Hand-over after the visit to the tunnel fire brigade

They want a tracked firefighting water cannon robot, driven by remote control, so that nobody has to hold a hose near burning tankers and depots. Expect 100 a year. It sits in the middle of the market: price counts, but a breakdown at a fire counts more.

- Water comes through two 80 mm hoses with male snap couplings to GB 12514.3. It must drag both hoses full, a pull of 2.4 kN, and keep some water on while it advances.
- The nozzle must pass 60 L/s at 8 bar, as a straight jet or as fog. Everything that holds water must be rated for 12 bar.
- Standing free, it must hold full flow from 15° below level to 80° above, and 40° to either side.
- A stop command or a loss of power must end all driving and aiming and shut off the main jet. Their hoses do not bear a shut-off quicker than 2.5 s.
- It must keep itself cool in radiant heat, also with the main jet off.
- The operator needs a daylight and a thermal picture in any direction, whichever way the jet points.
- Top speed at least 1 m/s, and it must climb 30° ramps without the hoses.
- Two hours of mixed work away from any power point.
- It has to pass a gap 1.0 m wide, and fit a vehicle bay 1.9 m long and 1.4 m high with the aerials up.
- We have told them 490 kg, for their tail lift.
- Dust and hose-down protection to IP65. It works in mud, soot and dirty water.

Their crews will couple the hoses in gloves, and want to read the water pressure at the machine itself.

# The design

**What the water does to it**

The jet sets the problem before the tracks do. At 8 bar water leaves at about 40 m/s, so 60 kg/s × 40 m/s gives 2,400 N of recoil. Two full hoses pull another 2,400 N. The waterway must hold 12 bar.

I put a low, closed hull, 1,150 long and 460 wide, between the tracks. The drives go at the stern, the battery forward, and the pipe runs over the hull to a monitor near the bow. The cameras stand behind it on a pedestal. With the jet level, only its height counts for tipping: 2,400 N × 0.809 m = 1,941 N m about the rear road wheels. A forward monitor helps once the jet is raised.

A hull with a thin bow loses here. I estimate 560 kg in all, with the centre of mass 414 mm ahead of the rear wheels: 5,500 N × 0.414 m = 2,277 N m. Of this the bow gives about 640 N m, because I make it one 120 mm steel plate of 74 kg, 0.88 m ahead of those wheels. A 6 mm wall there would leave under 1,700 N m, and the robot would rear up. A skid behind the tracks would also hold it, but would ground on ramps and steps. The plate is flame-cut, drilled and welded in as the front wall. Lamps and camera sit on thin lands at the ends of 50 mm bores.

Below level the moment grows, to 2,411 N m at -18°. More ballast would cost still more mass, so the water valve eases the pressure instead: 7 bar at -10° and 6.4 at -18°. With the jet level and 45° to the side, 1,373 N m stand against 5,500 N × 0.325 m = 1,790 N m to the track's middle.

**Pulling the hoses**

Hose drag plus an estimated 515 N of rolling makes 2,915 N. Each sprocket gives 180 N m at a 0.1 m radius, so both tracks pull 3,600 N. That takes a 5.7 N m motor and a 35:1 reducer on each side. With 30:1 they would pull 3,100 N, enough for the hoses but not for a long climb at 30°. Motors in line with the sprockets do not fit: each is 235 long, and half the inside of the hull is 222. A right-angle hypoid reducer lets them lie lengthwise. Two 6208 bearings in a flanged housing take the sprocket's load off the reducer.

Each track is a bought 150 mm rubber belt on four sprung wheels with 48 mm of lift. The arms are 15 mm S355 plate. Half the robot's weight on one wheel, 2,750 N, acts 54 mm outside the 25 mm bearing seat's shoulder and bends the axle there with 97 MPa. At the arm's face the lever is 71 mm, which puts up to 129 MPa on the axle's 24.9 mm spigot. The suspension springs have 9 mm wire: at the bump stop 4,170 N give 714 MPa of plain shear. A sprung slide carries the idler forward to take up slack, and in reverse it rests on a jack screw.

The rear wheel rises close to the sprocket, so I cut a groove in its waist for the teeth. That leaves 5.4 mm at the end of the arm's swing, and under 2 if the rubber buffer is worn away.

**Aiming without fighting the recoil**

The monitor's pipe loops out to the left and comes back, so the jet's line crosses both the pan and the tilt axis. Recoil then turns neither; even 5 mm of error gives only 12 N m. A straight side outlet would be shorter, but with the nozzle 225 mm off the pan axis it would load the drive with 540 N m. The loop pays in bending: the same 540 N m act on its outer elbows, about 35 MPa as straight 76.1 × 4 tube, and more in the bends.

Both axes use one swivel. A stainless stem of 68 bore turns in two thin ball bearings, driven by a 56:1 worm set and a 32:1 gearmotor that give 110 N m. Seal drag and the nozzle's weight should need under 20. The worm's lead angle of 4.6° is meant to hold the aim without power, and a knob turns it by hand.

In the nozzle, lip and baffle leave 5.8 mm all round, or 1,590 mm². A 600 N actuator slides the sleeve 30 mm: back for fog, forward for a jet. The inlet strainers have 5 mm slots, so grit that passes them should pass the nozzle too.

A motorised butterfly valve under the monitor closes in 4.5 s, from its own capacitor if power fails. Two cooling sprinklers branch off upstream of it, so they work with the jet shut. Their 4 mm valve seats and 3 mm outlets are finer than the inlet strainers' slots, so dirty water could block them. Each therefore has its own strainer. Only 17 mm are free before the valve, so the nipple reaches 31 mm into the main pipe, with a closed tip and forty 2 mm holes. They have ten times the seat's area, and the jet's water washes past them at 8 m/s.

**Seeing, power and cables**

The camera head is stainless, with a pod on each side of a column. Worm-geared steppers and a 3:1 gear stage give 6 N m; two 5 kg pods 20 mm out of balance need 2. A slip ring lets the head pan endlessly. The battery holds 48 V × 80 Ah = 3.84 kWh, or 2.5 hours at a mean of 1.5 kW.

Cables leave the hull through glands in its top. Those for the monitor, valve and camera head rise through deck holes that pass the finished plugs and are then closed by split grommets. So the cowl can come off, after monitor, water valve and camera pedestal, without a plug being cut. The stop button cuts the contactor and a relay, and with them the supply of the tracks, all aiming and the water valve.

**Making a hundred**

At this volume I avoid forming tools. Hull, cowl and pedestal are laser-cut, folded and welded S235. Wheels, shafts and swivels are turned or milled, with bearing seats held to fit. Only the inlet wye is cast: a sand pattern is cheap and gives rounded passages, where a fabricated wye needs mitred joints. It is A356, with draft on its flanges and three milled faces. Tracks, motors, reducers, bearings, valves, couplings, cameras and all electronics but the controller board are bought.

The hull is welded and painted first, then gets its running gear, battery, drives and tracks. The equipment tray, pipework, cowl, monitor and camera head follow. The battery is charged in place and comes out downward on the belly hatch, only in the workshop with the robot on stands. I accept that for a low, closed hull. A jack must carry hatch and battery before the first screw comes out.

**Against the brief**

- Width is met at 857 mm over the side plates' screws. Length is met at 1.64 m with the nozzle at its furthest, and height at 1.22 m with aerials.
- Mass is missed: about 560 kg against 490, and some 15 kg more of plate and track with the longer stern that full flow below level needs. The bow plate is the reason. 490 stays the figure to work back to, but 4,800 N × 0.5 m = 2,400 N m would no longer hold full flow at -15°, so a lighter robot needs its rear wheels further back still. Until the brigade confirm a tail lift rated for its weighed mass, it must be loaded over ramps.
- Hose drag is met by the drives, with 23% in hand. It needs a grip of 2,400 / 5,500 = 0.44, to be tested on wet ground.
- Speed is met at 48 V: 1.08 m/s, and 0.9 at full pull. The top speed on a low battery is to be tested. If it falls with the voltage, 1 m/s is missed below 44.6 V, and the motors need a faster winding.
- The 30° ramp is met by the drives. It takes about 3,200 N, which leaves 12% in hand; with 30:1 it would be 3% over the rated pull, and a short climb only. The grip of 0.58 that it needs is to be tested. The longer stern raises the need to about 3,280 N, so the climb must be tested at the weighed mass.
- Full flow standing, with the hoses slack, is met against tipping from level upward and to both sides, with 17% in hand level on the estimated mass, and missed below level: about 6.6 bar at -15°. Rear wheels, sprockets, drives and the hull's stern must sit 100 mm further back: 5,500 N × about 0.5 m = 2,750 N m then stand against 2,410 at -15°, at 1.74 m long. Sliding is to be tested, as the recoil needs the same grip of 0.44 level, and 0.48 at -15°, where it also lifts the robot.
- Water while advancing is met in part, because recoil adds to the pull. At full hose drag the rated pull leaves 685 N for it, or 2.3 bar, at a grip of 0.56; with 30:1 it would leave under 200 N. More water needs the drives' short peak, and tipping then allows 3.4 bar level, if the ground gives a grip of 0.62. At half the drag tipping allows about 5.5 bar level, at a grip of 0.52.
- Aiming range is met: 45° each way, and -18° to 90°. The picture is met in part: the head turns without end, but a jet raised and turned aside can stand partly before one of the cameras. Only a second pair would cure that, so I ask the brigade whether they accept it.
- The stop is met for all driving and aiming by the button and on loss of power, and the jet shuts in 4.5 s. How a stop sent by radio, or a lost link, drops contactor and relay is still to be worked out. A butterfly valve throttles mostly late in its stroke, and an even stroke of 3 s could cut the flow in under 2.5 s. So the actuator takes 1.5 s over the first 45° and 3 s over the last, also on its capacitor. The surge in the hoses is to be tested, and it must be checked that this still catches a rising bow, on which the valve shuts by itself. Two hours' work is not shown: the mean of 1.5 kW is assumed, and full pull at 3.8 kW empties the battery in an hour, so the mean must be measured over mixed work.
- Cooling is not shown: the sprinklers' flow must be worked out against the radiant heat. Their valves also shut on the stop button and without power, and must be changed to stay open then.
- The couplings fit the hoses. A dial gauge on the monitor's foot faces the crew, but the reading is missed with the jet shut: the gauge sits after the water valve and shows nothing while the hoses are charged. It must be fed from the main pipe instead, with its dial still in sight, as that pipe lies under the cowl.
- To be tested: 60 L/s with the losses of 16.5 m/s in the 68 bore, the proof at 18 bar, 1.5 times the rating, IP65, the running gear in mud and soot, sprinkler cover, coupling in gloves, the worms' holding under vibration, and the swivel bearings under level recoil.
- Price is not costed, and must be before release.

Three more weak spots are mine. The sprinklers' strainers are one piece with their welded nipples and cannot be lifted out, so a run in dirty water must show that they stay clear. The suspension springs sit close to their fatigue limit if they always work to the stop, and that is the limit of shot-peened wire, so peening must be added to their specification. And a 1,000 N knock on a side plate's nose uses an estimated 3 of its 8 mm to the track.

The model below does not have the longer stern yet. Its wheel spacing, track length, cowl, main pipe and cables are still to be worked out. That holds up the release, and so do the gauge, the sprinkler valves, the radio stop, the valve's check on a rising bow, the loading, the costing and the brigade's answer on the cameras.

design.py (build123d, millimetres) builds the pieces and their assembly, and ends with product, the parts list, where each made piece names the folder of its shop programs. Its other words: bodies: what moves as one, the first standing still; joins: how the copies of a body hold; joints: a tree, each at 0 in the pose drawn; stops: copies that meet at the end of a range; loops: pins that close a linkage; couples: gears, screws, belts and cables; springs: their two ends; cables: drawn only; order: each copy with the way it comes from, and how far; show: about six seconds of the product at work; bends: pressed aside as the other moves; yearly: how many are made in a year; spec: the ratings, loads, sizes and flows of such a product; drives: what moves each axis; tools: tool points with their payload; harnesses: wires and cables with their ends, holds and runs, cut to length; tolerances: datums, sizes and fits that matter, by piece. Part 1 of 5:

FILE: design.py
"""Tracked firefighting robot with a water monitor and a pan-tilt camera head. x is to its right, y forward, z up."""

from contextlib import contextmanager
from math import acos, atan, atan2, cos, degrees, dist, hypot, pi, radians, sin, tan

from build123d import *

# A turned outline is its start along the axis, then (diameter, end) for each step or (diameter, diameter, end) for each cone.

PITCH = {3: 0.5, 4: 0.7, 5: 0.8, 6: 1, 8: 1.25, 10: 1.5, 12: 1.75, 16: 2, 20: 2.5}
CLEAR = {3: 3.4, 4: 4.5, 5: 5.5, 6: 6.6, 8: 9, 10: 11, 12: 13.5, 16: 18}
TIGHT = 0.012  # interference of a bearing seat: the middle of k6 on shafts and M7 in bores
SLIDING = 0.012  # play of a floating outer ring: the middle of H7
CLINCH_HOLE, STANDOFF_HOLE, PANEL_HOLE, GLAND_HOLE, STUD_HOLE, SPIGOT_HOLE = 8.7, 4.2, 22.5, 16.5, 12.5, 12.2


def both(*points):
    """Each point and its mirror image across x = 0."""
    return [(s * p[0], *p[1:]) for p in points for s in (1, -1)]


def polar(radius, angle):
    return radius * cos(radians(angle)), radius * sin(radians(angle))


def bolt_circle(diameter, count, start=0):
    return [polar(diameter / 2, start + 360 * k / count) for k in range(count)]


def eased(d, z0, z1):
    """The steps of a bore with a lead-in at both ends."""
    return (d + 0.8, d, z0 + 0.4), (d, z1 - 0.4), (d, d + 0.8, z1)


def grooved(bore, z, end):
    """The steps of a spigot whose groove at z squeezes a 2 mm O-ring by a fifth."""
    return (bore - 0.1, z - 1.35), (bore - 3.2, z + 1.35), (bore - 0.1, end)


# Hull: pins, axles, studs and bosses are welded in all round, so that it wades dry
HULL_X, HULL_REAR, HULL_FRONT, HULL_FLOOR, HULL_TOP = 230, -600, 550, 110, 360
SIDE_T, BELLY_T, TOP_T, LID_T, GASKET_T, GASKET_SQUEEZE = 8, 6, 8, 4, 2, 0.4
INNER_X, CEILING, FLOOR = HULL_X - SIDE_T, HULL_TOP - TOP_T, HULL_FLOOR + BELLY_T
HULL_LINE = [(HULL_REAR, CEILING), (HULL_REAR, HULL_FLOOR), (440, HULL_FLOOR), (HULL_FRONT, 220), (HULL_FRONT, CEILING)]  # bow
# The bow is one heavy plate, which holds the robot down against the monitor's recoil. Its heel stands on the end of the floor,
# and it is welded from outside, all round. Lamps and camera sit on a thin land at the end of a bore each.
BOW_T, LAMP_BORE, LAMP_BORE_EDGE, SCREW_RELIEF, SCREW_RELIEF_DEPTH = 120, 50, 1, 12, 6
BOW_REAR = HULL_FRONT - BOW_T
BOW_LINE = [(BOW_REAR, CEILING), (BOW_REAR, FLOOR), (HULL_LINE[2][0] + BELLY_T, FLOOR), *HULL_LINE[3:]]
OPENING, LID = (160, -555, 15), (190, -585, 45)  # half width, rear, front
OPENING_Y = sum(OPENING[1:]) / 2
LID_SCREWS = both(*[(176, -571 + 86 * k) for k in range(8)]) + [(x, y) for x in (-88, 0, 88) for y in (-571, 31)]
HATCH, HATCH_OPENING = (110, 135, 285), (80, 165, 255)  # half width, bottom, top
HATCH_SCREWS = both((95, 210), *[(x, z) for x in (30, 95) for z in (150, 270)])  # the gasket keeps 0.35 of its squeeze between them
PANEL_Z = 312
STOP_AT, ISOLATOR_AT, START_AT, CHARGE_AT, DRIVE_CAMERA_AT = (171, PANEL_Z), (-171, PANEL_Z), (108, PANEL_Z), (-108, PANEL_Z), (0, PANEL_Z)
TAIL_LAMPS, HEADLAMPS = both((168, 214)), both((120, PANEL_Z))
PANEL_FUSES = both((54, PANEL_Z))  # of the charging socket and of the converter
REAR_EYES, FRONT_EYES, EYE_THREAD = both((196, 152)), both((190, 270)), 23
BOW_DEVICES = HEADLAMPS + [DRIVE_CAMERA_AT]
GLANDS = {"video aerial": (-205, -422), "data aerial": (205, -422), "camera": (-205, -100), "beacon": (-205, -310), "pan": (-110, 75), "valve": (-205, -5), "pressure": (-205, 35), "monitor": (115, 75),
          "right sprinkler": (205, -215), "left sprinkler": (-205, -215)}
BREATHER_AT, EYE_BOSS = (205, -100), (-32, (28, -BELLY_T), (22, -0.3))
RAIL_X, RAIL_W, RAIL_T, RAIL_REAR, RAIL_FRONT = 75, 30, 12, -540, 10
RAIL_TOP = FLOOR + RAIL_T

# Running gear: lengths along the axles count outward from the hull's side
TRACK_X, TRACK_W, CARCASS, TREAD, TRACK_PITCH = 325, 150, 16, 14, 52.5
TREAD_BLOCK = [(13, -20), (75, -4), (75, 24), (13, 6)]
WINDOW, HORN_X, HORN = (24, 27), (13, 23), [(-13, 0), (13, 0), (6, -26), (-6, -26)]
SPROCKET_AT, SPROCKET_R, SPROCKET_TIP, SPROCKET_TEETH, SPROCKET_T = (-510, 235), 92, 106, 12, 20
SPROCKET_FROM = TRACK_X - HULL_X - SPROCKET_T / 2
SPROCKET_BORE, SPROCKET_SCREWS, SPROCKET_WINDOWS = 64.3, bolt_circle(88, 6), bolt_circle(132, 6, 30)
IDLER_AT, IDLER_R = (445, 233), 92  # here the track's 50 pitches lie taut round the wheels
WHEEL_R, WHEEL_STEP, FIRST_WHEEL = 65, 230, -395
WHEEL_Z = TREAD + CARCASS + WHEEL_R
WHEELS = [(FIRST_WHEEL + WHEEL_STEP * k, way) for k, way in enumerate((-1, -1, -1, 1))]  # y, and the way its arm points
ROLLER_R, ROLLERS = 35, [(-208, 338), (36, 338)]
ARM_REACH, ARM_DROP, ARM_LUG, ARM_T, ARM_FROM, ARM_SWING = 80, 45, (60, 35), 15, 9, 31
ARM_BOSS_R, ARM_AXLE_R, ARM_LUG_R, ARM_WEB_R = 30, 22, 16, 4
ARM_TO, PIVOT_Z = ARM_FROM + ARM_T, WHEEL_Z + ARM_DROP
PIVOTS = [y - way * ARM_REACH for y, way in WHEELS]
# An arm meets its buffer at 28.4 degrees, and has squeezed it by 3 at the end of its swing. With the buffer worn away it lands on the pin at 35,
# still short of sprocket, idler, the damper's end and the spring's solid length.
BUMP_D, BUMP_BORE, BUMP_SQUEEZE = 34, 20, 3
BUMP_PIN = (-6, (12, 0), (26, 7), (BUMP_BORE, 25), (24, 28))
BUMP_AT = Vector(ARM_REACH, -ARM_DROP).rotate(Axis.Z, ARM_SWING) + polar(ARM_AXLE_R + BUMP_D / 2 - BUMP_SQUEEZE, 45)
BUMPS = [(y + way * BUMP_AT.X, PIVOT_Z + BUMP_AT.Y) for y, (_, way) in zip(PIVOTS, WHEELS)]
DAMPER_LENGTH, DAMPER_TRAVEL, DAMPER_LEANS = 165, 45, (40, 40, 26, 26)  # the rear dampers bear the recoil, and lean so that they keep their lever to the bump stop
DAMPER_TOPS = [Vector(ARM_LUG) + polar(DAMPER_LENGTH, 90 + lean) for lean in DAMPER_LEANS]
DAMPER_STROKES = [DAMPER_LENGTH - (top - Vector(ARM_LUG).rotate(Axis.Z, ARM_SWING)).length for top in DAMPER_TOPS]
ANCHORS = [(y + way * top.X, PIVOT_Z + top.Y) for y, (_, way), top in zip(PIVOTS, WHEELS, DAMPER_TOPS)]
SPRING_D, SPRING_WIRE, SPRING_COILS, SPRING_SEAT, SPRING_FREE = 58, 9, 5.75, 25, 121.5  # 96 N/mm: 540 N of preload at a wheel, 3000 N at a rear one on its stop
SPRING_FITTED = DAMPER_LENGTH - 2 * SPRING_SEAT
COLLAR_FROM, COLLAR_THREAD = SPRING_SEAT - 5, 38
SPRING_COLLAR = (COLLAR_FROM, (SPRING_D + 1, SPRING_SEAT)), (COLLAR_FROM, (COLLAR_THREAD, SPRING_SEAT))
ARM_HUB_D, ARM_HUB_BORE, ARM_HUB_TO, PIVOT_END, NIPPLE_Z = 44, 34, 49, 52.1, 32
ARM_HUB = (ARM_FROM, (ARM_HUB_D, ARM_HUB_TO)), (ARM_FROM, *eased(ARM_HUB_BORE, ARM_FROM, ARM_HUB_TO))
ARM_BUSH = (6.2, (42, ARM_FROM), (ARM_HUB_BORE + 0.08, 22.5)), (6.2, (28, 22.5))  # two to an arm; grease pumped in between them purges grit at both flanges
PIVOT_PIN = (-6, (12, 0), (46, 6), (27.86, PIVOT_END))  # leaves 0.08 of play once pressing has closed the bushes
# Road wheels and idlers share one hub. Its outer rings are pressed in, the outboard one until its inner ring meets the spacer; the inner rings slide onto the axle.
HUB_SEAL_Z, WHEEL_BEARINGS, NUT_SEAT, HUB_MOUTH, HUB_SEAT, AXLE_SEAT = 33, (41, 117), 132, 142, 51.97, 24.98
HUB_BORE = (32, (HUB_SEAT, 56), (45, WHEEL_BEARINGS[1] - 0.5), (HUB_SEAT, HUB_MOUTH))
AXLE_END, AXLE_THREAD = ((32, WHEEL_BEARINGS[0]), (26.6, AXLE_SEAT, 41.8), (AXLE_SEAT, 130.5), (16.4, 135), (20, 162)), (20, 135, 162)
STUB_AXLE = (ARM_FROM + 1, (24.9, ARM_TO), *AXLE_END)  # 2750 N on the wheel bend it with 97 MPa
WHEEL_SPACER = (56, (32, WHEEL_BEARINGS[1])), (56, (26, WHEEL_BEARINGS[1]))
ROAD_WHEEL = (32, (2 * WHEEL_R, 67), (66, 123), (2 * WHEEL_R, 158)), (*HUB_BORE, (62, 104, 152), (104, 158))
TOOTH_GROOVE = (54, 80, 110)  # in the wheel's waist, where the sprocket's teeth pass at full bump: diameter, from, to
IDLER = (32, (2 * IDLER_R, 67), (80, 123), (2 * IDLER_R, 158)), (*HUB_BORE, (160, 158))
# The idler's slide runs in two greased rails. A spring in the track's middle plane pushes it forward, and takes up the slack that the suspension gives.
# In reverse the track draws it back onto the jack screw, which is set up to it as the track stretches.
SLIDE, SLIDE_T, SLIDE_TAIL, SLIDE_LEAD, SLIDE_PLAY, THRUST_PAD = (-55, 47, 50), 12, (-121, 14), 4, 0.4, (20, 36)  # rear, front, half height
SLIDE_RAIL, SLIDE_RAIL_H, SLIDE_LIP = (-55, 45, 40, 72), 20, 2  # rear, front, inner and outer edge
SLIDE_SCREWS = [(u, 61) for u in (-40, -5, 30)]
SLIDE_HOLES = [(IDLER_AT[0] + u, IDLER_AT[1] + s * v) for u, v in SLIDE_SCREWS for s in (1, -1)]
BOW_RELIEFS = [(y, z) for y, z in SLIDE_HOLES if y > BOW_REAR]  # for the tips of the rails' screws
SLIDE_TO = SLIDE_LIP + SLIDE_PLAY / 2 + SLIDE_T
IDLER_AXLE = (3, (24.9, SLIDE_TO), (44, 30), *AXLE_END)
SLIDE_AHEAD = 38  # 25 take up the 48 of slack at full bump, and the rest is for stretch; to fit the track, the draw rod's nut pulls the slide 25 back
IDLER_HOLES, IDLER_HOLE = bolt_circle(124, 6, 90), 32
TENSION_OUT, POST_Y, POST_T, POST_W, SPRING_ARM_AT, SPRING_ARM_T, DRAW_ROD = TRACK_X - HULL_X, 170, 20, 36, -116, 15, 240
TENSION_D, TENSION_WIRE, TENSION_COILS, TENSION_FREE = 56, 7, 10, 192  # 21 N/mm: 660 N in the track at rest and 350 at full bump, when its top run sags 5 of the 16 over the dampers
SEAT_T, SEAT_HOLE, PILOT_D, PILOT_H = 5, 18.5, TENSION_D - 2 * TENSION_WIRE - 1, 12
TENSION_SEAT = (-6, (18, 0), (TENSION_D, SEAT_T), (PILOT_D, SEAT_T + PILOT_H)), (-6, (14, SEAT_T + PILOT_H))
TENSION_PILOT = (0, (PILOT_D, PILOT_H)), (0, (12.5, PILOT_H))
TENSION_FITTED = IDLER_AT[0] + SPRING_ARM_AT - POST_Y - POST_T - SEAT_T
JACK_Y, JACK_DROP, JACK_OUT, JACK_LUG, JACK_T, JACK_SCREW = 342, 12, 18, (30, 40), 20, 65
ROLLER = (32, (2 * ROLLER_R, 67), (32, 123), (2 * ROLLER_R, 158)), (32, (20, 158))
ROLLER_AXLE = (-6, (12, 0), (30, 31.5), (19.8, 158.5))
EYE_D, EYE_BORE, EYE_TO = 28, 16, ARM_TO + 20  # the dampers' eyes turn on solid pins, which the spring bends with 110 MPa at full bump
DAMPER_BOSS = (-6, (12, 0), (EYE_D, ARM_TO), (EYE_BORE - 0.06, EYE_TO))
DAMPER_PIN = (ARM_FROM - 4, (22, ARM_FROM), (EYE_BORE - 0.06, EYE_TO))
PLATE_OUT, PLATE_T = 178, 15  # the track leads its nose by 32; 1000 N on the nose bend it in by 3 of the 8 to the track, at 115 MPa
SIGHT_SLOT, SIGHT_SLOT_Y = (56, 20), 395
STANDOFF = (-6, (12, 0), (28, PLATE_OUT))
STANDOFFS = [(-380, 280), (-251, 240), (62, 240), (278, 285)]
SIDE_PLATE = [(-575, 128), (345, 118), (535, 200), (535, 288), (125, 334), (90, 297), (62, 336), (-120, 338), (-165, 291), (-205, 329), (-555, 296), (-608, 250), (-608, 175)]
DRIVE_FLANGE_D, DRIVE_SPIGOT, DRIVE_SCREWS, DRIVE_BEARINGS = 140, 95, bolt_circle(118, 6), (2, 46)
DRIVE_FLANGE_T, HUB_FLANGE_T, HUB_KEYWAY = 12, 10, 23.3
HUB_FLANGE_TO = SPROCKET_FROM + SPROCKET_T + HUB_FLANGE_T
DRIVE_HOUSING = (-7, (DRIVE_SPIGOT, 0), (DRIVE_FLANGE_D, DRIVE_FLANGE_T), (98, 74)), (-7, (80 - TIGHT, 64.3), (68, 74))
DRIVE_SHAFT = (-110, (34.97, 2), (40 + TIGHT, 20), (48, 46), (40 + TIGHT, 63), (40 + TIGHT, 39.97, 64), (39.97, 123))
DRIVE_KEYS = [(10, 8, 35, -95, -25), (12, 8, 40, 72, 117)]  # DIN 6885: width, height, shaft, from, to
KEY_DEPTH = 5
SPROCKET_HUB = (64, (50, 76), (64, SPROCKET_FROM + SPROCKET_T), (110, HUB_FLANGE_TO), (64, 124)), (64, (40, 124))
HUB_WASHER = (124, (50, 130)), (124, (13, 130))
REDUCER_R, REDUCER_W, REDUCER_NOSE, REDUCER_RATIO = 70, 122, 95, 35  # both tracks pull 3600 N up to 0.9 m/s, against 2915 N of hose drag and rolling, and 3200 N on a ramp of 30 degrees
MOTOR_X, MOTOR_FRAME, MOTOR_LENGTH, MOTOR_SCREWS = 160, 110, 235, bolt_circle(130, 4, 45)
MOTOR_Y = SPROCKET_AT[0] + REDUCER_NOSE

# Cowl and covers
COWL_T, SHOULDER_T, SEAM_GAP = 3, 2, 0.15
DECK_Z, DECK_REAR, DECK_FRONT, NOSE_Y, NOSE_Z = 500, -485, 380, 560, 400
SKIRT_X, SKIRT_Z, SKIRT_LEAN, SKIRT_REAR = 240, 365, 8, -636
WELL_X, RIDGE_Z, RIDGE_REAR, RIDGE_FRONT = 140, 558, -100, 230
TAIL_Y, TAIL_SLOPE, TAIL_CORNER = -700, 4, 20
ARCH_R, ARCH_RISE, ARCH_DIVE = 125, 25, 5
TAIL_PANEL_X, TAIL_PANEL_Y = 67, -595  # a panel closes the tail on each side of the inlet
SKIRT_SCREW, SKIRT_LUG_X, SKIRT_LUG_HALF, SKIRT_LUG_T = (-456, 408), 214, 12, 15  # y and z of the screws
SHOULDER_Z, FLANK_X, FLANK_LEAN = RIDGE_Z + SHOULDER_T, 314, 14
SHOULDER_REAR, SHOULDER_FRONT, SHOULDER_KEEL = (-330, 508, 478), (360, 470, 425), (-170, 440)  # y, crease, hem
SHOULDER_X, SHOULDER_SCREWS = 190, [(199, y) for y in (-75, 65, 205)]
CAMERA_Y, MONITOR_Y, BEACON_Y = -210, 240, -442
PEDESTAL_Z, PEDESTAL_TOP, PEDESTAL_FLARE, PEDESTAL_HOLE = 707, (95, 130), 12, 146
FOOT, FOOT_T, FOOT_BOLT = (112, 172), 6, (90, 158)
PEDESTAL_H = PEDESTAL_Z - DECK_Z - FOOT_T - 0.2
PEDESTAL_LEAN = degrees(atan(PEDESTAL_FLARE / PEDESTAL_H))
FOOT_BOLTS = both(FOOT_BOLT, (FOOT_BOLT[0], -FOOT_BOLT[1]))
VENT_H, VENT_STEP, END_VENTS, SIDE_VENTS = 11, 25, (170, 547, 4), (160, 522, 3)  # length, lowest, count
BRIDGES = [CAMERA_Y - FOOT_BOLT[1], CAMERA_Y + FOOT_BOLT[1]]
BRIDGE_X, BRIDGE_W, BRIDGE_T, BRIDGE_SCREW_X = 196, 60, 4, 214
DECK_SCREWS = both((122, MONITOR_Y + 80), (122, MONITOR_Y - 80))
DECK_GROMMETS = {"camera": (-126, -300), "pan": (-110, 75), "monitor": (115, 75), "valve": (-95, -5), "pressure": (-115, 35)}
THICK_CABLE, THIN_CABLE, THICK_RUNS = 7, 5, ("camera", "pan", "monitor")
PLUG_HOLE, LARGE_PLUG_HOLE = 20, 25  # the cables' finished plugs pass the deck, and split grommets close the holes after them
DECK_HOLES = {name: LARGE_PLUG_HOLE if name == "monitor" else PLUG_HOLE for name in DECK_GROMMETS}
AERIALS, AERIAL_HEIGHT = both((165, -570)), 728
BEACON_SCREWS, BEACON_LEAD = both((40, 0)), -80

# Waterway: inlets with strainers, wye, main pipe with the sprinklers' branches, water valve, monitor
# Standing, the robot bears the monitor's full recoil by its own weight, level and at every elevation above; below level the valve eases the pressure.
# While it tows, recoil and hose drag are limited together.
# The drag is the tracks' pull less the recoil, so the drivers' current limit caps it at once to what pressure and elevation leave; the tilt waits for the valve on its way down.
# The valve is shut without power and opens only once the encoders are read. It shuts in 4.5 s, and takes 3 of them over the last 45 degrees, which cut most of the flow, as fast as the hoses bear (4 bar of surge),
# on a stop or when the board's attitude sensor finds the bow rising; the tracks then give way as well.
PIPE_D, PIPE_WALL, PIPE_Z, PIPE_BEND = 101.6, 3, 428, 89
WYE_FLANGE, WYE_SCREWS, FLANGE_T, TONGUE_Z, TONGUE_SCREWS = (144, 116), both((56, 42), (56, -42)), 15, 330, both((50, 341))
WYE_Y = HULL_REAR - FLANGE_T
WYE_THROAT, WYE_SPLAY, WYE_BRANCH, WYE_WALL, WYE_BORE, BRANCH_BORE = 30, 28, 128, 7, 92, 68
STRAINER_D = 77.5  # it and its two gaskets pass the coupling's thread
STRAINER, STRAINER_RIM = ((0, (STRAINER_D, 1.5), (66, 24, 72)), (0, (63, 21, 70.5))), 1.5  # a cone that points upstream, and lifts out with its coupling off
STRAINER_GAP, STRAINER_SLOT, STRAINER_ROWS = 5, 20, ((14, 22), (36, 16), (58, 10))  # finer than the nozzle's gap of 5.8, and 1.3 times the inlet's area
WYE_DRAFT, DRAIN_Y, BRANCH_FLANGE_D, BRANCH_SCREWS = 1.5, -29, 116, bolt_circle(100, 4, 45)
INLET_NECK, INLET_DROOP, INLET_LEG = 44, 25, 36
GASKET_SEAT, COUPLING_GASKET_T, COUPLING_SQUEEZE = 14, 3, 0.6
STRAINER_Z = GASKET_SEAT + COUPLING_GASKET_T - COUPLING_SQUEEZE
COUPLING_FLOOR = 2 * STRAINER_Z - GASKET_SEAT + STRAINER_RIM
# Female half of a DN80 snap coupling, GB 12514.3: the hose's nose of 92 lifts three pawls and meets the seal, and they drop onto its neck of 86
COUPLING = (0, (98, 12), (106, 20), (100, 26), (106, 40), (106, 116, 45), (116, 78), (110, 82), (116, 90)), (0, (80, 12), (81, 15), (STRAINER_D + 0.3, COUPLING_FLOOR), (BRANCH_BORE, 46), (96, 52), (92.6, 86), (92.6, 98, 90))
COUPLING_SEAL, COUPLING_RIBS = ((46, (96, 52)), (46, (70, 52))), bolt_circle(102, 10)
PAWL, PAWL_W, PAWL_POCKET, PAWL_ANGLES = ((63, (102, 74)), (63, (86.4, 66), (86.4, 94, 74))), 36, 110, (90, 210, 330)
LANYARD = [((35.5, -35.5, 10), (0.3, -0.8, 0.5)), ((38, -75, 62), (0, -0.9, 0.4)), ((36, -132, 112), (-0.7, 0.3, 0.6)), ((10, -88, 88), (0, 0.7, -0.7)), ((0, -50.2, 10), (0, 0.6, -0.8))]  # a loop of cord under the blue coupling
PIPE_FROM, PIPE_TO = WYE_Y + FLANGE_T, MONITOR_Y - PIPE_BEND
DN100_D, DN100_T, DN100_BOLTS = 220, 20, bolt_circle(180, 8, 22.5)  # flange DN100 PN16
RECOIL_Z, RECOIL_T, RECOIL_PLATE, CHEEK_T, CHEEK_Y, PIPE_SLOT = DECK_Z - COWL_T, 20, (135, 125), 10, 112, 110
RISER_T, FRAME_BOLTS, SLOT_BOLTS = 25, [p for p in DN100_BOLTS if p[1] > -PIPE_SLOT / 2], [p for p in DN100_BOLTS if p[1] < -PIPE_SLOT / 2]
RISER_FLANGE = (0, (DN100_D, RISER_T)), (0, (118, 20), (95, RISER_T))
SPRINKLER_AT, SPRINKLER_TOP, SPRINKLER_D, SPRINKLER_WALL, SPRINKLER_BEND, SPRINKLER_HOLE = (174, -52), 746, 18, 4.5, 36, 24
# Each sprinkler has a solenoid valve, shut without power. They lie ahead of the water valve, so that they can cool the robot with the monitor shut.
SOLENOID_X, SOLENOID_HALF, SOLENOID_PORT, SOLENOID_PITCH, SOLENOID_SEAT, SOLENOID_TOP, SOLENOID_LIFT = 92, 24, 12, 1.5, 8, 55, 3
NIPPLE_FROM, NIPPLE_TO = PIPE_D / 2 - PIPE_WALL - 1, SOLENOID_X - SOLENOID_HALF + SOLENOID_PORT - 2
# Each nipple ends in a strainer inside the main pipe, finer than the sprinkler's outlets of 3 and with ten times the area of its valve's seat
NIPPLE_TIP, NIPPLE_FLOOR, SPRAY_HOLE, SPRAY_ROWS = 17, 2, 2, (22, 27, 32, 37, 42)
SPRINKLER_NIPPLE = (NIPPLE_TIP, (12, NIPPLE_FROM), (SPRINKLER_D, NIPPLE_TO))
VALVE_D, VALVE_T, VALVE_BORE, VALVE_NECK, VALVE_ACTUATOR = 158, 52, 100, 125, (60, 44, 130)  # wafer valve DN100, EN 558 series 20
VALVE_Z = RECOIL_Z + RISER_T + GASKET_T - GASKET_SQUEEZE + VALVE_T / 2
PORT, PORT_PITCH, PORT_DEPTH = 10, 1, 12  # ports are made up with thread sealant

# Monitor: pan and tilt share one swivel, whose lengths count along its stem
BASE_Z, BASE_H, SWIVEL_FACE = VALVE_Z + VALVE_T / 2 + GASKET_T - GASKET_SQUEEZE, 82, -6
PAN_Z, ELEVATION, PAN_RANGE, TILT_RANGE = BASE_Z + BASE_H - SWIVEL_FACE, 28, 45, (-18, 90)
BORE, ELBOW_D, ELBOW_WALL, ELBOW_R, BASE_R, BASE_THREAD = 68, 76.1, 4, 63.5, 73, 17
SWIVEL_D, HOUSING_H, COVER_TOP, RIDGE_TOP, SWIVEL_H = 146, 62, 70, 78, 80
SWIVEL_SCREWS = both((50, 45), (50, -45))
MONITOR_BASE = (0, (DN100_D, DN100_T), (2 * BASE_R, BASE_H)), (0, (95, 10), (95, BORE, 46), (BORE, BASE_H))
FACE_GROOVE = (103, 4, 2.3)  # for an O-ring 100 x 3: mean diameter, width, depth
BRANCH_GROOVE = (78, 4, 2.3)  # for an O-ring 75 x 3
GAUGE_Z, GAUGE_ANGLE, SENSOR_ANGLE = 55, -65, -115
HOUSING_BORE = (SWIVEL_FACE, (92, 5), (81, 8), (104, 16), (110 - TIGHT, 29), (120, HOUSING_H))
WATER_SEAL_Z, WEATHER_SEAL_Z, WEEP_Z, WEEP_D = -2, 66, 11, 4  # what passes the water seal drips out ahead of the bearings
SWIVEL_COVER = (52, (119.95, HOUSING_H), (SWIVEL_D, COVER_TOP), (116, RIDGE_TOP)), (52, (110 - TIGHT, 64.2), (104, 65), (96, WEATHER_SEAL_Z), (100, COVER_TOP), (101, RIDGE_TOP))  # the water's thrust bears on the outer ring only
STEM_LAND, STEM_SEAT, STEM_COLLAR = (80, -3.5, 9), (85 + TIGHT, 16, 64), (90, 64, 72)  # diameter, from, to; the bearings pass over the seal's land without touching it
SWIVEL_STEM = (-5.5, (78, 80, -3.5), STEM_LAND[::2], (84, STEM_SEAT[0], 11), (STEM_SEAT[0], 13), (81.5, 16), STEM_SEAT[::2], STEM_COLLAR[::2], (ELBOW_D, SWIVEL_H)), (-5.5, (BORE, SWIVEL_H))
SWIVEL_BEARINGS, STEM_KEY, STEM_KEY_DEPTH, WHEEL_KEYWAY = (16, 51), (6, 6, 85, 31, 49), 3.5, 45.3
WORM_MODULE, WHEEL_TEETH, WORM_D, WORM_Z, WHEEL_FACE, WORM_BACKLASH = 2, 56, 25, 40, 16, 0.3
WORM_Y, WORM_LEAD = (WORM_MODULE * WHEEL_TEETH + WORM_D) / 2, pi * WORM_MODULE
LEAD_ANGLE = degrees(atan(WORM_MODULE / WORM_D))
WHEEL_HUB, WHEEL_BORE = (29, (94, 51)), 85.1  # keyed, and shut in between the bearings
WHEEL_RIM, THROAT_R = 118, WORM_D / 2 + 1.25 * WORM_MODULE  # the teeth wrap the worm and bear along two lines: 330 MPa at 110 N m, 380 at 150
BOSS_X, BOSS_Y, WORM_BORE, WORM_SHOULDER, WORM_HALF = 62, 93, 32 - TIGHT, 48, 18
WORM = (-57, (15 + TIGHT, -WORM_SHOULDER), (19.5, -WORM_HALF), (WORM_D + 2 * WORM_MODULE, WORM_HALF), (19.5, WORM_SHOULDER), (15 + TIGHT, 58), (9.97, 88))
TANG_SLOT = (5, 8)
END_SQUARE, END_T, END_THREAD, END_SCREWS = 43, 6, 8, both((17, 17), (17, -17))
# The worm's bearings stand face to face between the gearmotor's spigot and the cap; the shims under the cap are chosen for 0.01 to 0.02 of preload.
WORM_END, WORM_SHIM = -WORM[0], 1
WORM_CAP = (WORM_END + WORM_SHIM, (31.9, BOSS_X), (60, BOSS_X + END_T)), (WORM_END + WORM_SHIM, (26, 65.2), (11, 68))
KNOB, KNOB_SCREW, KNOB_FLUTES, FLUTE_D = ((70, (20, 82), (38, 94)), (70, (10, 94))), 76, bolt_circle(44, 6), 10
STOP_SWING, STOP_LUG = 57, (16, 58, 72, 6)  # the lug meets the ends of a ridge on the cover: width, reach, underside, thickness
TILT_FLANGE_T = 12
TILT_FLANGE = (-TILT_FLANGE_T, (ELBOW_D, -9), (SWIVEL_D, 0)), (-TILT_FLANGE_T, (BORE, 0))
TILT_Y, TILT_Z = MONITOR_Y + 2 * ELBOW_R, PAN_Z + SWIVEL_H + ELBOW_R
CROSS_PIPE = SWIVEL_H - SWIVEL_FACE + TILT_FLANGE_T
BOX_X, BOX_D, BOX_H, BOX_SCREWS, BOX_PLATE = 2, 62, 34, both((36, 12)), (84, 50, 6)

# Nozzle: 1590 mm2 between lip and baffle pass 60 L/s at 8 bar; sleeve back, a cone of 120 degrees; sleeve forward, a jet.
# Lengths count from the tilt axis
BARREL = (ELBOW_R, (ELBOW_D, 78), (100, 86), (85, 90), (82, 94), (85, 110), (79.9, 115), (76.8, 117.7), (79.9, 122)), (ELBOW_R, (BORE, 122))
VANE_FROM, VANE_T, VANE_RING_D, VANE_W, VANE_HUB, NOZZLE_BORE = 122, 12, 78, 8, 24, 72
GUIDE_BANDS, GUIDE_W = (162, 266), 9.7  # PTFE, both under the sleeve over its whole stroke: it would take a friction of 0.6 to cock it
NOZZLE_BODY = (91, (104, 128), (99.4, GUIDE_BANDS[0]), (97, GUIDE_BANDS[0] + GUIDE_W), (99.4, 252), (95.2, 256), (99.4, GUIDE_BANDS[1]), (97, GUIDE_BANDS[1] + GUIDE_W), (99.4, 285)), (91, (85, 109), (86, 113), (80, 136), (NOZZLE_BORE, 275), (NOZZLE_BORE, 90, 285))
BAFFLE_STEM = (VANE_FROM, (10, 132), (8.5, VANE_FROM + VANE_T), (16, 273))
BAFFLE = (273, (24, 84, 290), (84, 295)), (273, (8.5, 295))
SLEEVE = (130, (108, 198), (120, 217), (112, 223), (120, 235), (112, 241), (120, 263), (110, 267), (107, 271), (110, 284)), (130, (102, 100, 132), (100, 284))
FOG_RING = (268, (132, 148, 278), (148, 305)), (268, (110, 282), (111, 286), (101, 288), (101, 132, 297), (132, 305))
FOG_TEETH, FOG_SLOT, FOG_HOLES, FOG_HOLE = 24, (8, 8), bolt_circle(122, 12, 15), (268, (6, 274), (6, 0, 275.8))
LUG_T, MOUNT_FROM, LUG_FROM, ACTUATOR_OUT, ACTUATOR_ANGLE, STROKE = 5, 86, 263, 84, 60, 30
ACTUATOR_SCREWS = [(ACTUATOR_OUT, 13), (ACTUATOR_OUT, -13)]

# Camera head: heights count from the pedestal's top
COLUMN_D, COLUMN_BORE, POD_D, POD_BORE, POD_X, POD_Z = 125, 117, 100, 92, 143, 231
COLUMN_SEAT, POD_SEAT = 119, 94  # bored in the ends of the stock tubes
CAMERA_BASE_D, CAMERA_FOOT_T, PLUG_Z, POST_TOP, CAP_Z, CAP_TOP, BOSS_HOLE, HUB_HOLE = 145, 5, -87, 80, 88, 96, 50, 36
CAMERA_BASE, CAMERA_FOOT_D = ((PLUG_Z, (CAMERA_BASE_D, 76), (156, CAP_Z)), (PLUG_Z, (140, -78), (141, -74), (138.5, 137, -72), (137, CAP_Z))), 184
PLUG_RING, CAP_RING, LID_RING, BEZEL_RING = -69.5, 84, 350.5, 96.5  # O-rings, each inboard of its screws
CAMERA_PLUG = (PLUG_Z - 4, (144, PLUG_Z), (137.5, -84), (140, -76), *grooved(137, PLUG_RING, -66))
SPANNER_HOLES, SPANNER_HOLE = both((35, 0)), (0, (6, 8), (6, 0, 9.8))
CAMERA_FEET, CAP_SCREWS, SOCKET_Z = bolt_circle(168, 4, 45), bolt_circle(147, 6, 30), 53
PAN_BEARINGS = (31, 73)  # a 6004 and a 6205: they bear 7 g sideways on the head
PAN_SHOULDER, PAN_FLOAT = 43, 0.3  # the 6004 is pressed up to the spindle's shoulder, and its outer ring floats in the cap
BEARING_CAP = (PAN_BEARINGS[0], (64, POST_TOP), *grooved(137, CAP_RING, CAP_Z), (156, CAP_TOP)), (PAN_BEARINGS[0], (42 + SLIDING, PAN_SHOULDER + PAN_FLOAT), (37, PAN_BEARINGS[1]), (52 - TIGHT, CAP_TOP))
SPINDLE = (9, (19.95, 30.5), (19.95, 20 + TIGHT, 31.5), (20 + TIGHT, PAN_SHOULDER), (24, 73), (25 + TIGHT, 88), (32, 98), (29.9, 106)), (9, (10, 106))
COLUMN_FLOOR = (98, (COLUMN_D, 102), (COLUMN_SEAT - 0.2, 106)), (98, (30, 106))
COLUMN = (102, (COLUMN_D, 365)), (102, (COLUMN_SEAT, 107), (COLUMN_BORE, 345), (COLUMN_SEAT, 365))
COLUMN_LID = (346, *grooved(COLUMN_SEAT, LID_RING, 365), (135, 372), (135, 124, 375))
LID_SCREW_Z, LID_SCREW_ANGLES, BEZEL_SCREW_ANGLES = 358, (90, 210, 330), (60, 180, 300)
TILT_BOSS = (50, (BOSS_HOLE - 0.1, 80)), (50, (36, 60), (42 - TIGHT, 80))
TILT_SHAFT = (-102, (19.95, 102)), (-102, (13, 102))
POD_HUB = (72, (26, 81), (HUB_HOLE - 0.1, 104)), (72, (20, 104))
HUB_SCREW, CABLE_PORT, DOG_HOLE = 87, 10, 3.5  # dog points in the shafts' holes clock and retain the gears and pods
DOG_SEAT = TILT_SHAFT[0][1][0] / 2 + 7.5
POD = (-136, (POD_D, 112)), (-136, (POD_SEAT, -131), (POD_BORE, 91), (POD_SEAT, 112))
POD_BACK = (-142, (POD_D, -136), (POD_SEAT - 0.2, -132))
POD_BEZEL = (92, *grooved(POD_SEAT, BEZEL_RING, 112), (POD_D, 120)), (92, (44, 113), (60.4, 120))
BEZEL_SCREW, MODULE_SCREWS = 105, [(0, 32), (0, -32)]
SHADE_R, SHADE_T, SHADE_ARC, SHADE_REAR, SHADE_FRONT, SHADE_POSTS = 62, 1.5, 165, -155, 140, (-95, 70)
SHADE_POST, SHADE_NOTCH = (POD_D / 2, (10, SHADE_R - 0.15)), (28, 25)  # notch for the hub: half length, angle
GEAR_MODULE, GEAR_TEETH, PINION_TEETH, GEAR_FACE, GEAR_BACKLASH = 1, 60, 20, 8, 0.15
GEAR_CENTRES = GEAR_MODULE * (GEAR_TEETH + PINION_TEETH) / 2
GEAR_HUB, GEAR_SCREW = (GEAR_FACE, (34, 20), (26, 22)), 14
PINION_HUB, PINION_SCREW, PINION_FROM = (4, (16, 12)), 8, 12
GEAR_BORE, PINION_BORE = (0, *eased(20, 0, 22)), (4, *eased(6, 4, PINION_FROM + GEAR_FACE))
PAN_GEAR_Z, TILT_GEAR_X, BRACKET_T, BRACKET_HALF = 9, 19, 3, 27
GEAR_PIN, GEAR_PIN_R, TILT_STOP, HOME_SENSOR_AT = 5, 23, 95, (0, -25)  # the pan's zero is where its pin passes the sensor; the tilt's pin meets the bracket at each end
STEPPER_SCREWS, BRACKET_SCREWS = both((13, 13), (13, -13)), [(28, 12), (28, -12)]
MOTOR_POSTS, SLIP_RING_SCREWS = [polar(52, a) for a in (90, 200, 290)], bolt_circle(35, 3, 60)
MOTOR_PLATE_Z, POST_LENGTH = PAN_GEAR_Z - PINION_FROM, 80

# Electrics
# The small fuses unscrew from the stern, and the board lies behind its hatch. The battery is charged in place;
# in the workshop, with the robot on stands, a jack lowers it on the belly hatch, which also opens the way to main fuse and drivers.
BATTERY_Y, BATTERY_BOX, BATTERY_SIZE, BOX_T, BATTERY_FOOT = 268, (174, 124, 190), (165, 115, 165), 3, 6  # half width, half length, height
BATTERY_RAIL_X, BATTERY_Z = 150, HULL_FLOOR - GASKET_T + GASKET_SQUEEZE + RAIL_T
BATTERY_SCREWS = both((BATTERY_RAIL_X, -100), (BATTERY_RAIL_X, 100))
BELLY_HATCH, BELLY_OPENING = (212, 2, 428), (184, 30, 400)
BELLY_SCREWS = both(*[(198, 15 + 80 * k) for k in range(6)], *[(x, y) for x in (40, 120) for y in (15, 415)])
BATTERY_LID_SCREWS, BATTERY_WINDOW = [(-90, 172), (90, 172)], (70, 50, 90)
TRAY_T = 5
TRAY = [(92, -545), (92, -172), (150, -172), (150, 8), (-150, 8), (-150, -172), (-92, -172), (-92, -545)]
TRAY_TOP, TRAY_SCREWS = RAIL_TOP + TRAY_T, both((RAIL_X, -525), (RAIL_X, -300), (RAIL_X, -4))
UNITS = {  # places on the tray, size, and the fixing holes
    "Motor driver": (both((102, -90)), (84, 120, 45), [(0, 67), (0, -67)]),
    "Contactor": ([(0, -120)], (56, 56, 60), [(0, 35), (0, -35)]),
    "Fuse holder": ([(0, -46)], (80, 26, 24), [(0, 20), (0, -20)]),
    "Minus bar": ([(0, -6)], (76, 20, 20), both((45, 0))),
    "Converter": ([(0, -338)], (104, 70, 35), both((59, 0))),
    "Data radio": ([(48, -246)], (60, 70, 25), [(0, 42), (0, -42)]),
    "Video radio": ([(-48, -246)], (60, 70, 25), [(0, 42), (0, -42)]),
}
TERMINAL_H = 10
TERMINALS = {  # blocks on top of each unit: x, y, length
    "Motor driver": {"minus 1": (27, 48, 14), "minus 2": (9, 48, 14), "plus 1": (-27, 48, 14), "plus 2": (-9, 48, 14), "phases": (0, -42, 32), "signal 1": (28, 29, 18), "signal 2": (-28, 29, 18)},
    "Contactor": {"in": (-18, 18, 14), "out 1": (18, -18, 14), "out 2": (-18, -18, 14), "coil": (18, 18, 12)},
    "Fuse holder": {"in": (28, 0, 14), "out": (-28, 0, 14)},
    "Minus bar": {"right": (27, 0, 14), "battery": (9, 0, 14), "converter": (-9, 0, 14), "left": (-27, 0, 14)},
    "Converter": {"in": (0, 24, 16), "out": (-20, -24, 16)},
    "Data radio": {"signals": (-12, -22, 18), "aerial": (18, -22, 12)},
    "Video radio": {"signals": (10, -22, 22), "aerial": (-22, -22, 12)},
}
LACING_X, LACING_Y, LACING_Z, LACING_W, LACING_T, LACING_SCREW, LACING_STEP = 68, (-186, -386), 250, 16, 2, 82, 12
TIE_MOUNT_X, TIE_MOUNTS, STERN_MOUNTS = 70, (130, 220, 310), both((54, 274))
BOW_PLUGS = BOW_REAR - 35, CEILING - 18  # y and z, over the battery's lid
BOARD_Y, BOARD, BOARD_T, BOARD_LIFT = -470, (110, 140), 1.6, 12
BOARD_SCREWS = both((50, 65), (50, -65))

SOCKETS = {  # on the controller board: place, angle, and the net of each pin
    "J1": ((-22, -60), 180, "GND +24V_IN"),
    "J2": ((-47, 42), 270, "PAN_A PAN_B +5V_PAN GND PAN_POS"),
    "J3": ((47, 38), 270, "TILT_A TILT_B NOZZLE_A NOZZLE_B +5V_TILT GND TILT_POS NOZZLE_POS"),
    "J4": ((-16, 62), 0, "CANH CANL GND"),
    "J5": ((-47, -10), 90, "+24V_STEP GND CANH CANL +24V_HEAD GND ZOOM_A ZOOM_B VIDEO1 GND VIDEO2 GND"),
    "J6": ((-47, -42), 90, "+24V_VIDEO GND VIDEO1 VIDEO2 VIDEO3 VIDEO4"),
    "J7": ((22, -62), 0, "+24V_DATA GND RADIO_TX RADIO_RX"),
    "J8": ((47, 14), 270, "+24V_BEACON BEACON"),
    "J9": ((47, -8), 270, "+24V_LAMPS LAMPS +24V_BOW GND VIDEO3"),
    "J10": ((47, -40), 270, "+24V_TAIL LAMPS +24V_STERN GND VIDEO4 +24V_LOOP STOP START GND"),
    "J11": ((16, 62), 0, "STOP COIL"),
    "J12": ((-47, 18), 90, "+5V_PRESSURE GND PRESSURE"),
    "J13": ((0, 62), 0, "+24V_VALVE GND CANH CANL"),
    "J14": ((28, 62), 0, "+24V_SPRAY SPRAY"),
    "J15": ((-29, 62), 0, "+24V_SPRAY SPRAY"),
}


# ---- Features, used inside BuildPart ----
CUT = Mode.SUBTRACT
ACROSS = Plane(origin=(0, 0, 0), x_dir=(1, 0, 0), z_dir=(0, -1, 0))  # sketches in x and z; depths count backward


def corners(steps):
    """A turned outline as (radius, z) points."""
    z, points = steps[0], []
    for *diameters, end in steps[1:]:
        points += [(diameters[0] / 2, z), (diameters[-1] / 2, end)]
        z = end
    return points


def turned(outside, inside=None, edge=0.5, plane=Plane.XY, mode=Mode.ADD):
    """Revolves an outline about the plane's z, with its square outer corners chamfered."""
    out = corners(outside)
    ring = out + (corners(inside) if inside else [(0, out[0][1]), (0, out[-1][1])])[::-1]
    ring, points = [Vector(p) for p, q in zip(ring, ring[1:] + ring[:1]) if p != q], []
    for a, p, b in zip(ring[-1:] + ring, ring, ring[1:] + ring[:1]):
        u, v = (p - a).normalized(), (b - p).normalized()
        broken = edge and p.X and u.cross(v).Z > 0.99 and min((p - a).length, (b - p).length) > 3.6 * edge
        points += [p - u * edge, p + v * edge] if broken else [p]
    with BuildSketch(Plane(plane.origin, plane.x_dir, -plane.y_dir)) as section:
        with BuildLine():
            Polyline(*points, close=True)
        make_face()
    revolve(section.sketch, Axis(plane.origin, plane.z_dir), mode=mode)


def rounds(d, z0, z1, at=((0, 0),), plane=Plane.XY, mode=Mode.ADD):
    with BuildSketch(plane.offset(z0)) as sketch:
        with Locations(*at):
            Circle(d / 2)
    extrude(sketch.sketch, z1 - z0, mode=mode)


def holes(d, z0, z1, at=((0, 0),), plane=Plane.XY):
    rounds(d, z0, z1, at, plane, CUT)


def tapped(d, mouth, end, at=((0, 0),), plane=Plane.XY):
    """Blind threads, drilled three pitches deeper."""
    holes(d, mouth, end, at, plane)
    holes(d - PITCH[d], end, end + 3 * PITCH[d] * (1 if end > mouth else -1), at, plane)


def block(x0, x1, y0, y1, z0, z1, r=0, plane=Plane.XY, mode=Mode.ADD):
    prism([(x0, y0), (x1, y0), (x1, y1), (x0, y1)], z0, z1, r, plane, mode)


def panel(size, z0, z1, r=0, plane=Plane.XY, mode=Mode.ADD):
    """A block centred on x = 0: half width, from, to."""
    block(-size[0], *size, z0, z1, r, plane, mode)


def prism(outline, z0, z1, r=0, plane=Plane.XY, mode=Mode.ADD):
    with BuildSketch(plane.offset(z0)) as sketch:
        with BuildLine():
            Polyline(*outline, close=True)
        make_face()
        if r:
            fillet(sketch.vertices(), r)
    extrude(sketch.sketch, z1 - z0, dir=plane.z_dir, mode=mode)


def slots(length, width, z0, z1, at, angle=0, plane=Plane.XY, mode=CUT):
    with BuildSketch(plane.offset(z0)) as sketch:
        with Locations(*at):
            SlotOverall(length, width, rotation=angle)
    extrude(sketch.sketch, z1 - z0, mode=mode)


def hexagon(flats, z0, z1, plane=Plane.XY, mode=Mode.ADD):
    prism(bolt_circle(flats / cos(pi / 6), 6), z0, z1, 0, plane, mode)


def radial(angle, z=0):
    """A plane on the z axis whose own z points outward at that angle, and whose y is up."""
    return Plane(origin=(0, 0, z), x_dir=(*polar(1, angle + 90), 0), z_dir=(*polar(1, angle), 0))


def key_seat(key, depth):
    width, _, shaft, z0, z1 = key
    slots(z1 - z0, width, shaft / 2 - depth, shaft / 2 + 1, [(0, (z0 + z1) / 2)], 90, radial(0))


def gear_outline(module, teeth, backlash, plane, rise=0):
    """Involute teeth of 20 degrees, one of them centred on x; rise is their profile shift in mm."""
    pitch = module * teeth / 2
    base, root, tip = pitch * cos(radians(20)), pitch + rise - 1.22 * module, pitch + rise + module
    involute = lambda r: tan(acos(min(base / r, 1))) - acos(min(base / r, 1))
    half = lambda r: degrees((pi * module / 2 + 2 * rise * tan(radians(20)) - backlash) / (2 * pitch) + involute(pitch) - involute(r))
    start = max(root, base)
    with BuildLine() as tooth:
        for s in (-1, 1):
            ThreePointArc(*[polar(r, s * half(r)) for r in (start, pitch + rise, tip)])
            if start > root:
                Line(polar(root, s * half(root)), polar(start, s * half(start)))
        Line(polar(tip, -half(tip)), polar(tip, half(tip)))
        Line(polar(root, half(root)), polar(root, 360 / teeth - half(root)))
    with BuildSketch(plane) as sketch:
        make_face([edge.rotate(Axis.Z, 360 * k / teeth) for k in range(teeth) for edge in tooth.edges()])
    return sketch.sketch


def folded(faces, bends, t, inside, seams=(), radius=None):
    """Sheet metal from its convex outer faces. bends and seams are pairs of faces, each bend from a face that is already joined;
    the metal lies on the side of the first face where the point inside is."""
    radius, faces = radius or t, [[Vector(p) for p in face] for face in faces]
    middles = [sum(face, Vector()) / len(face) for face in faces]
    inward = [(face[1] - face[0]).cross(face[2] - face[1]).normalized() for face in faces]
    first = bends[0][0]
    if inward[first].dot(Vector(inside) - middles[first]) < 0:
        inward[first] = -inward[first]

    def crease(i, j):
        at = next(p for a, b in ((i, j), (j, i)) for p in faces[a] if abs(inward[b].dot(p - middles[b])) < 1e-4)
        along = inward[i].cross(inward[j]).normalized()
        away = [((middles[k] - at) - along * along.dot(middles[k] - at)).normalized() for k in (i, j)]
        return at, along, away, pi - acos(away[0].dot(away[1]))

    def trim(k, at, away, back):
        old, left = flats[k], lambda p: away.dot(p - at) - back
        flats[k] = []
        for p, q in zip(old, old[1:] + old[:1]):
            flats[k] += [p] * (left(p) >= 0)
            if left(p) * left(q) < 0:
                flats[k].append(p + (q - p) * (left(p) / (left(p) - left(q))))

    flats, solids = [list(face) for face in faces], []
    for pair in [*bends, *seams]:
        at, along, away, angle = crease(*pair)
        if pair in bends and inward[pair[0]].dot(away[1]) * inward[pair[1]].dot(away[0]) < 0:
            inward[pair[1]] = -inward[pair[1]]
        for k, way in zip(pair, away):
            trim(k, at, way, (radius + t) * tan(angle / 2) if pair in bends else t * tan(angle / 2) + 2 * SEAM_GAP)
    ends = {}
    for pair in bends:
        at, along, away, angle = crease(*pair)
        back = (radius + t) * tan(angle / 2)
        spans = [[along.dot(p - at) for p in flats[k] if abs(way.dot(p - at) - back) < 1e-4] for k, way in zip(pair, away)]
        ends[pair] = [at + away[0] * back + along * s for s in (max(map(min, spans)), min(map(max, spans)))]
    for pair in bends:
        (_, along, away, angle), normal = crease(*pair), inward[pair[0]]
        relief = lambda p: t * any((p - q).length < 5 * t for other in bends if other != pair for q in ends[other])
        a, b = (p + along * s * relief(p) for p, s in zip(ends[pair], (1, -1)))
        toward = normal if normal.dot(away[1]) > 0 else -normal
        section = Face(Wire.make_polygon([a, b, b + normal * t, a + normal * t]))
        solids.append(Solid.revolve(section, degrees(angle), Axis(a + toward * (radius + t), toward.cross(away[0]))))
    solids += [Solid.extrude(Face(Wire.make_polygon(flat)), normal * t) for flat, normal in zip(flats, inward)]
    add(solids[0].fuse(*solids[1:], tol=1e-4))


def strip(line, z0, z1, t, radius, plane):
    """A strip folded along an open line, which is the middle of its thickness."""
    with BuildSketch(plane.offset(z0)) as section:
        with BuildLine():
            points = [Vector(p) for p in line]
            ways = [(q - p).normalized() for p, q in zip(points, points[1:])]
            ends = []
            for s in (1, -1):
                shift = [Vector(-w.Y, w.X) * (s * t / 2) for w in ways]
                here = points[0] + shift[0]
                for p, u, v, a, b in zip(points[1:], ways, ways[1:], shift, shift[1:]):
                    back = (radius + t / 2) * tan(acos(u.dot(v)) / 2)
                    Line(here, p - u * back + a)
                    here = p + v * back + b
                    TangentArc(p - u * back + a, here, tangent=u)
                Line(here, points[-1] + shift[-1])
                ends.append((points[0] + shift[0], points[-1] + shift[-1]))
            for a, b in zip(*ends):
                Line(a, b)
        make_face()
    extrude(section.sketch, z1 - z0, dir=plane.z_dir)


def skirt_x(z):
    return SKIRT_X - (z - SKIRT_Z) * tan(radians(SKIRT_LEAN))


def flank_x(z):
    return FLANK_X + (SHOULDER_Z - z) * tan(radians(FLANK_LEAN))


def tail_z(y):
    return DECK_Z - (DECK_REAR - y) * tan(radians(TAIL_SLOPE))


def skirt_plane(s, y):
    """The outside of the right (1) or left (-1) skirt, at the height of its screw."""
    x, z = polar(1, SKIRT_LEAN)
    return Plane(origin=(s * skirt_x(SKIRT_SCREW[1]), y, SKIRT_SCREW[1]), x_dir=(0, s, 0), z_dir=(s * x, 0, z))


def inside_skirt(z, gap=0):
    return skirt_x(z) - (COWL_T + gap) / cos(radians(SKIRT_LEAN)), z


def tail_plane(x, y):
    return Plane(origin=(x, y, tail_z(y)), x_dir=(1, 0, 0), z_dir=(0, *polar(1, 90 + TAIL_SLOPE)))


def branch_plane(s):
    """The face of the wye's right (1) or left (-1) branch; the wye's own flange is at y = 0."""
    way = Vector(*polar(1, s * WYE_SPLAY - 90), 0)
    return Plane(origin=Vector(0, -WYE_THROAT, 0) + way * WYE_BRANCH, x_dir=Vector(0, 0, 1).cross(way), z_dir=way)


PIPE_PORTS = [(SPRINKLER_D, Plane(origin=(0, SPRINKLER_AT[1], 0), z_dir=(s, 0, 0))) for s in (1, -1)]
DRAIN_PORT = Plane(origin=(0, DRAIN_Y, -WYE_BORE / 2 - WYE_WALL), x_dir=(1, 0, 0), z_dir=(0, 0, -1))
GAUGE_PORT, SENSOR_PORT = radial(GAUGE_ANGLE, GAUGE_Z), radial(SENSOR_ANGLE, GAUGE_Z)
WORM_PLANE = Plane(origin=(0, WORM_Y, WORM_Z), x_dir=(0, -1, 0), z_dir=(1, 0, 0))
TILT_DOGS = [radial(90, TILT_GEAR_X + GEAR_SCREW), radial(-90, HUB_SCREW), radial(-90, -HUB_SCREW)]


# ---- Hull ----
def make_hull_side():
    with BuildPart() as side:
        prism(HULL_LINE, -SIDE_T / 2, SIDE_T / 2, 2)
        through = (-SIDE_T, SIDE_T)
        holes(DRIVE_SPIGOT + 0.5, *through, [SPROCKET_AT])
        holes(CLEAR[10], *through, [(SPROCKET_AT[0] + u, SPROCKET_AT[1] + v) for u, v in DRIVE_SCREWS])
        holes(SPIGOT_HOLE, *through, [(y, PIVOT_Z) for y in PIVOTS] + ANCHORS + BUMPS + ROLLERS + STANDOFFS)
        holes(8, *through, SLIDE_HOLES)
    return side.part


def make_belly():
    with BuildPart() as belly:
        faces = [[(-INNER_X, *a), (INNER_X, *a), (INNER_X, *b), (-INNER_X, *b)] for a, b in zip(HULL_LINE, HULL_LINE[1:3])]
        folded(faces, [(1, 0)], BELLY_T, (0, 0, CEILING), radius=8)
        rear = -HULL_REAR - BELLY_T, -HULL_REAR
        panel(HATCH_OPENING, *rear, 10, ACROSS, CUT)
        holes(6, *rear, HATCH_SCREWS, ACROSS)
        holes(CLEAR[8], *rear, TONGUE_SCREWS, ACROSS)
        holes(PANEL_HOLE, *rear, [STOP_AT, ISOLATOR_AT, START_AT, CHARGE_AT, DRIVE_CAMERA_AT] + PANEL_FUSES + REAR_EYES, ACROSS)
        holes(STUD_HOLE, *rear, TAIL_LAMPS, ACROSS)
        panel(BELLY_OPENING, HULL_FLOOR, FLOOR, 8, mode=CUT)
        holes(6, HULL_FLOOR, FLOOR, BELLY_SCREWS)
    return belly.part


def make_bow_plate():
    face = ACROSS.offset(-HULL_FRONT)
    with BuildPart() as bow:
        prism(BOW_LINE, -INNER_X, INNER_X, plane=Plane.YZ)
        holes(LAMP_BORE, BELLY_T, BOW_T, BOW_DEVICES, face)
        chamfer(bow.edges().filter_by(GeomType.CIRCLE).group_by(Axis.Y)[0], LAMP_BORE_EDGE)
        holes(PANEL_HOLE, 0, BELLY_T, BOW_DEVICES, face)
        tapped(12, 0, EYE_THREAD, FRONT_EYES, face)
        for s in (1, -1):
            holes(SCREW_RELIEF, s * INNER_X, s * (INNER_X - SCREW_RELIEF_DEPTH), BOW_RELIEFS, Plane.YZ)
    return bow.part


def make_hull_top():
    with BuildPart() as top:
        panel((HULL_X, HULL_REAR, HULL_FRONT), 0, TOP_T, 2)
        panel(OPENING, 0, TOP_T, 8, mode=CUT)
        holes(6, 0, TOP_T, LID_SCREWS)
        holes(8, 0, TOP_T, both(*[(BRIDGE_SCREW_X, y) for y in BRIDGES]))
        holes(16, 0, TOP_T, [*GLANDS.values(), BREATHER_AT])
    return top.part


def make_floor_rail():
    with BuildPart() as rail:
        panel((RAIL_W / 2, RAIL_REAR, RAIL_FRONT), 0, RAIL_T, 2)
        holes(6, 0, RAIL_T, [(0, y) for _, y in TRAY_SCREWS[::2]])
    return rail.part


def make_battery_rail():
    with BuildPart() as rail:
        panel((RAIL_W / 2, -BATTERY_SIZE[1], BATTERY_SIZE[1]), 0, RAIL_T, 2)
        holes(8, 0, RAIL_T, [(0, y) for _, y in BATTERY_SCREWS[::2]])
    return rail.part


def make_recoil_cheek():
    top = RECOIL_Z - RECOIL_T
    with BuildPart() as cheek:
        prism([(-INNER_X, HULL_TOP), (INNER_X, HULL_TOP), (INNER_X, HULL_TOP + 20), (RECOIL_PLATE[0], top), (-RECOIL_PLATE[0], top), (-INNER_X, HULL_TOP + 20)], -CHEEK_T / 2, CHEEK_T / 2)
        slots(2 * PIPE_SLOT, PIPE_SLOT, -CHEEK_T, CHEEK_T, [(0, PIPE_Z + PIPE_SLOT / 2)], 90)
    return cheek.part


def make_recoil_plate():
    x, y = RECOIL_PLATE
    with BuildPart() as plate:
        panel((x, -y, y), -RECOIL_T, 0, 8)
        slots(2 * y + PIPE_SLOT, PIPE_SLOT, -RECOIL_T, 0, [(0, -y)], 90)
        holes(16, -RECOIL_T, 0, FRAME_BOLTS)
        holes(8, -RECOIL_T, 0, [(u, v - MONITOR_Y) for u, v in DECK_SCREWS])
    return plate.part


def cover_plate(size, screws, t, opening=None):
    with BuildPart() as cover:
        panel(size, 0, t, 12)
        holes(7, 0, t, screws)
        if opening:
            panel(opening, 0, t, 10, mode=CUT)
    return cover.part


def make_hull_lid():
    return cover_plate(LID, LID_SCREWS, LID_T)


def make_lid_gasket():
    return cover_plate(LID, LID_SCREWS, GASKET_T, OPENING)


def make_hatch():
    return cover_plate(HATCH, HATCH_SCREWS, LID_T)


def make_hatch_gasket():
    return cover_plate(HATCH, HATCH_SCREWS, GASKET_T, HATCH_OPENING)


def make_belly_hatch():
    return cover_plate(BELLY_HATCH, BELLY_SCREWS, LID_T)


def make_belly_gasket():
    return cover_plate(BELLY_HATCH, BELLY_SCREWS, GASKET_T, BELLY_OPENING)


def make_eye_boss():
    with BuildPart() as boss:
        turned(EYE_BOSS)
        tapped(12, 0, -EYE_THREAD)
    return boss.part


def make_pivot_pin():
    with BuildPart() as pin:
        turned(PIVOT_PIN)
        tapped(12, PIVOT_END, PIVOT_END - 22)
    return pin.part


def make_bump_pin():
    return plain_turning(BUMP_PIN)


def eye_pin(outline):
    with BuildPart() as pin:
        turned(outline)
        tapped(8, EYE_TO, EYE_TO - 16)
    return pin.part


def make_damper_boss():
    return eye_pin(DAMPER_BOSS)


def make_plate_standoff():
    with BuildPart() as standoff:
        turned(STANDOFF)
        tapped(10, PLATE_OUT, PLATE_OUT - 21)
    return standoff.part
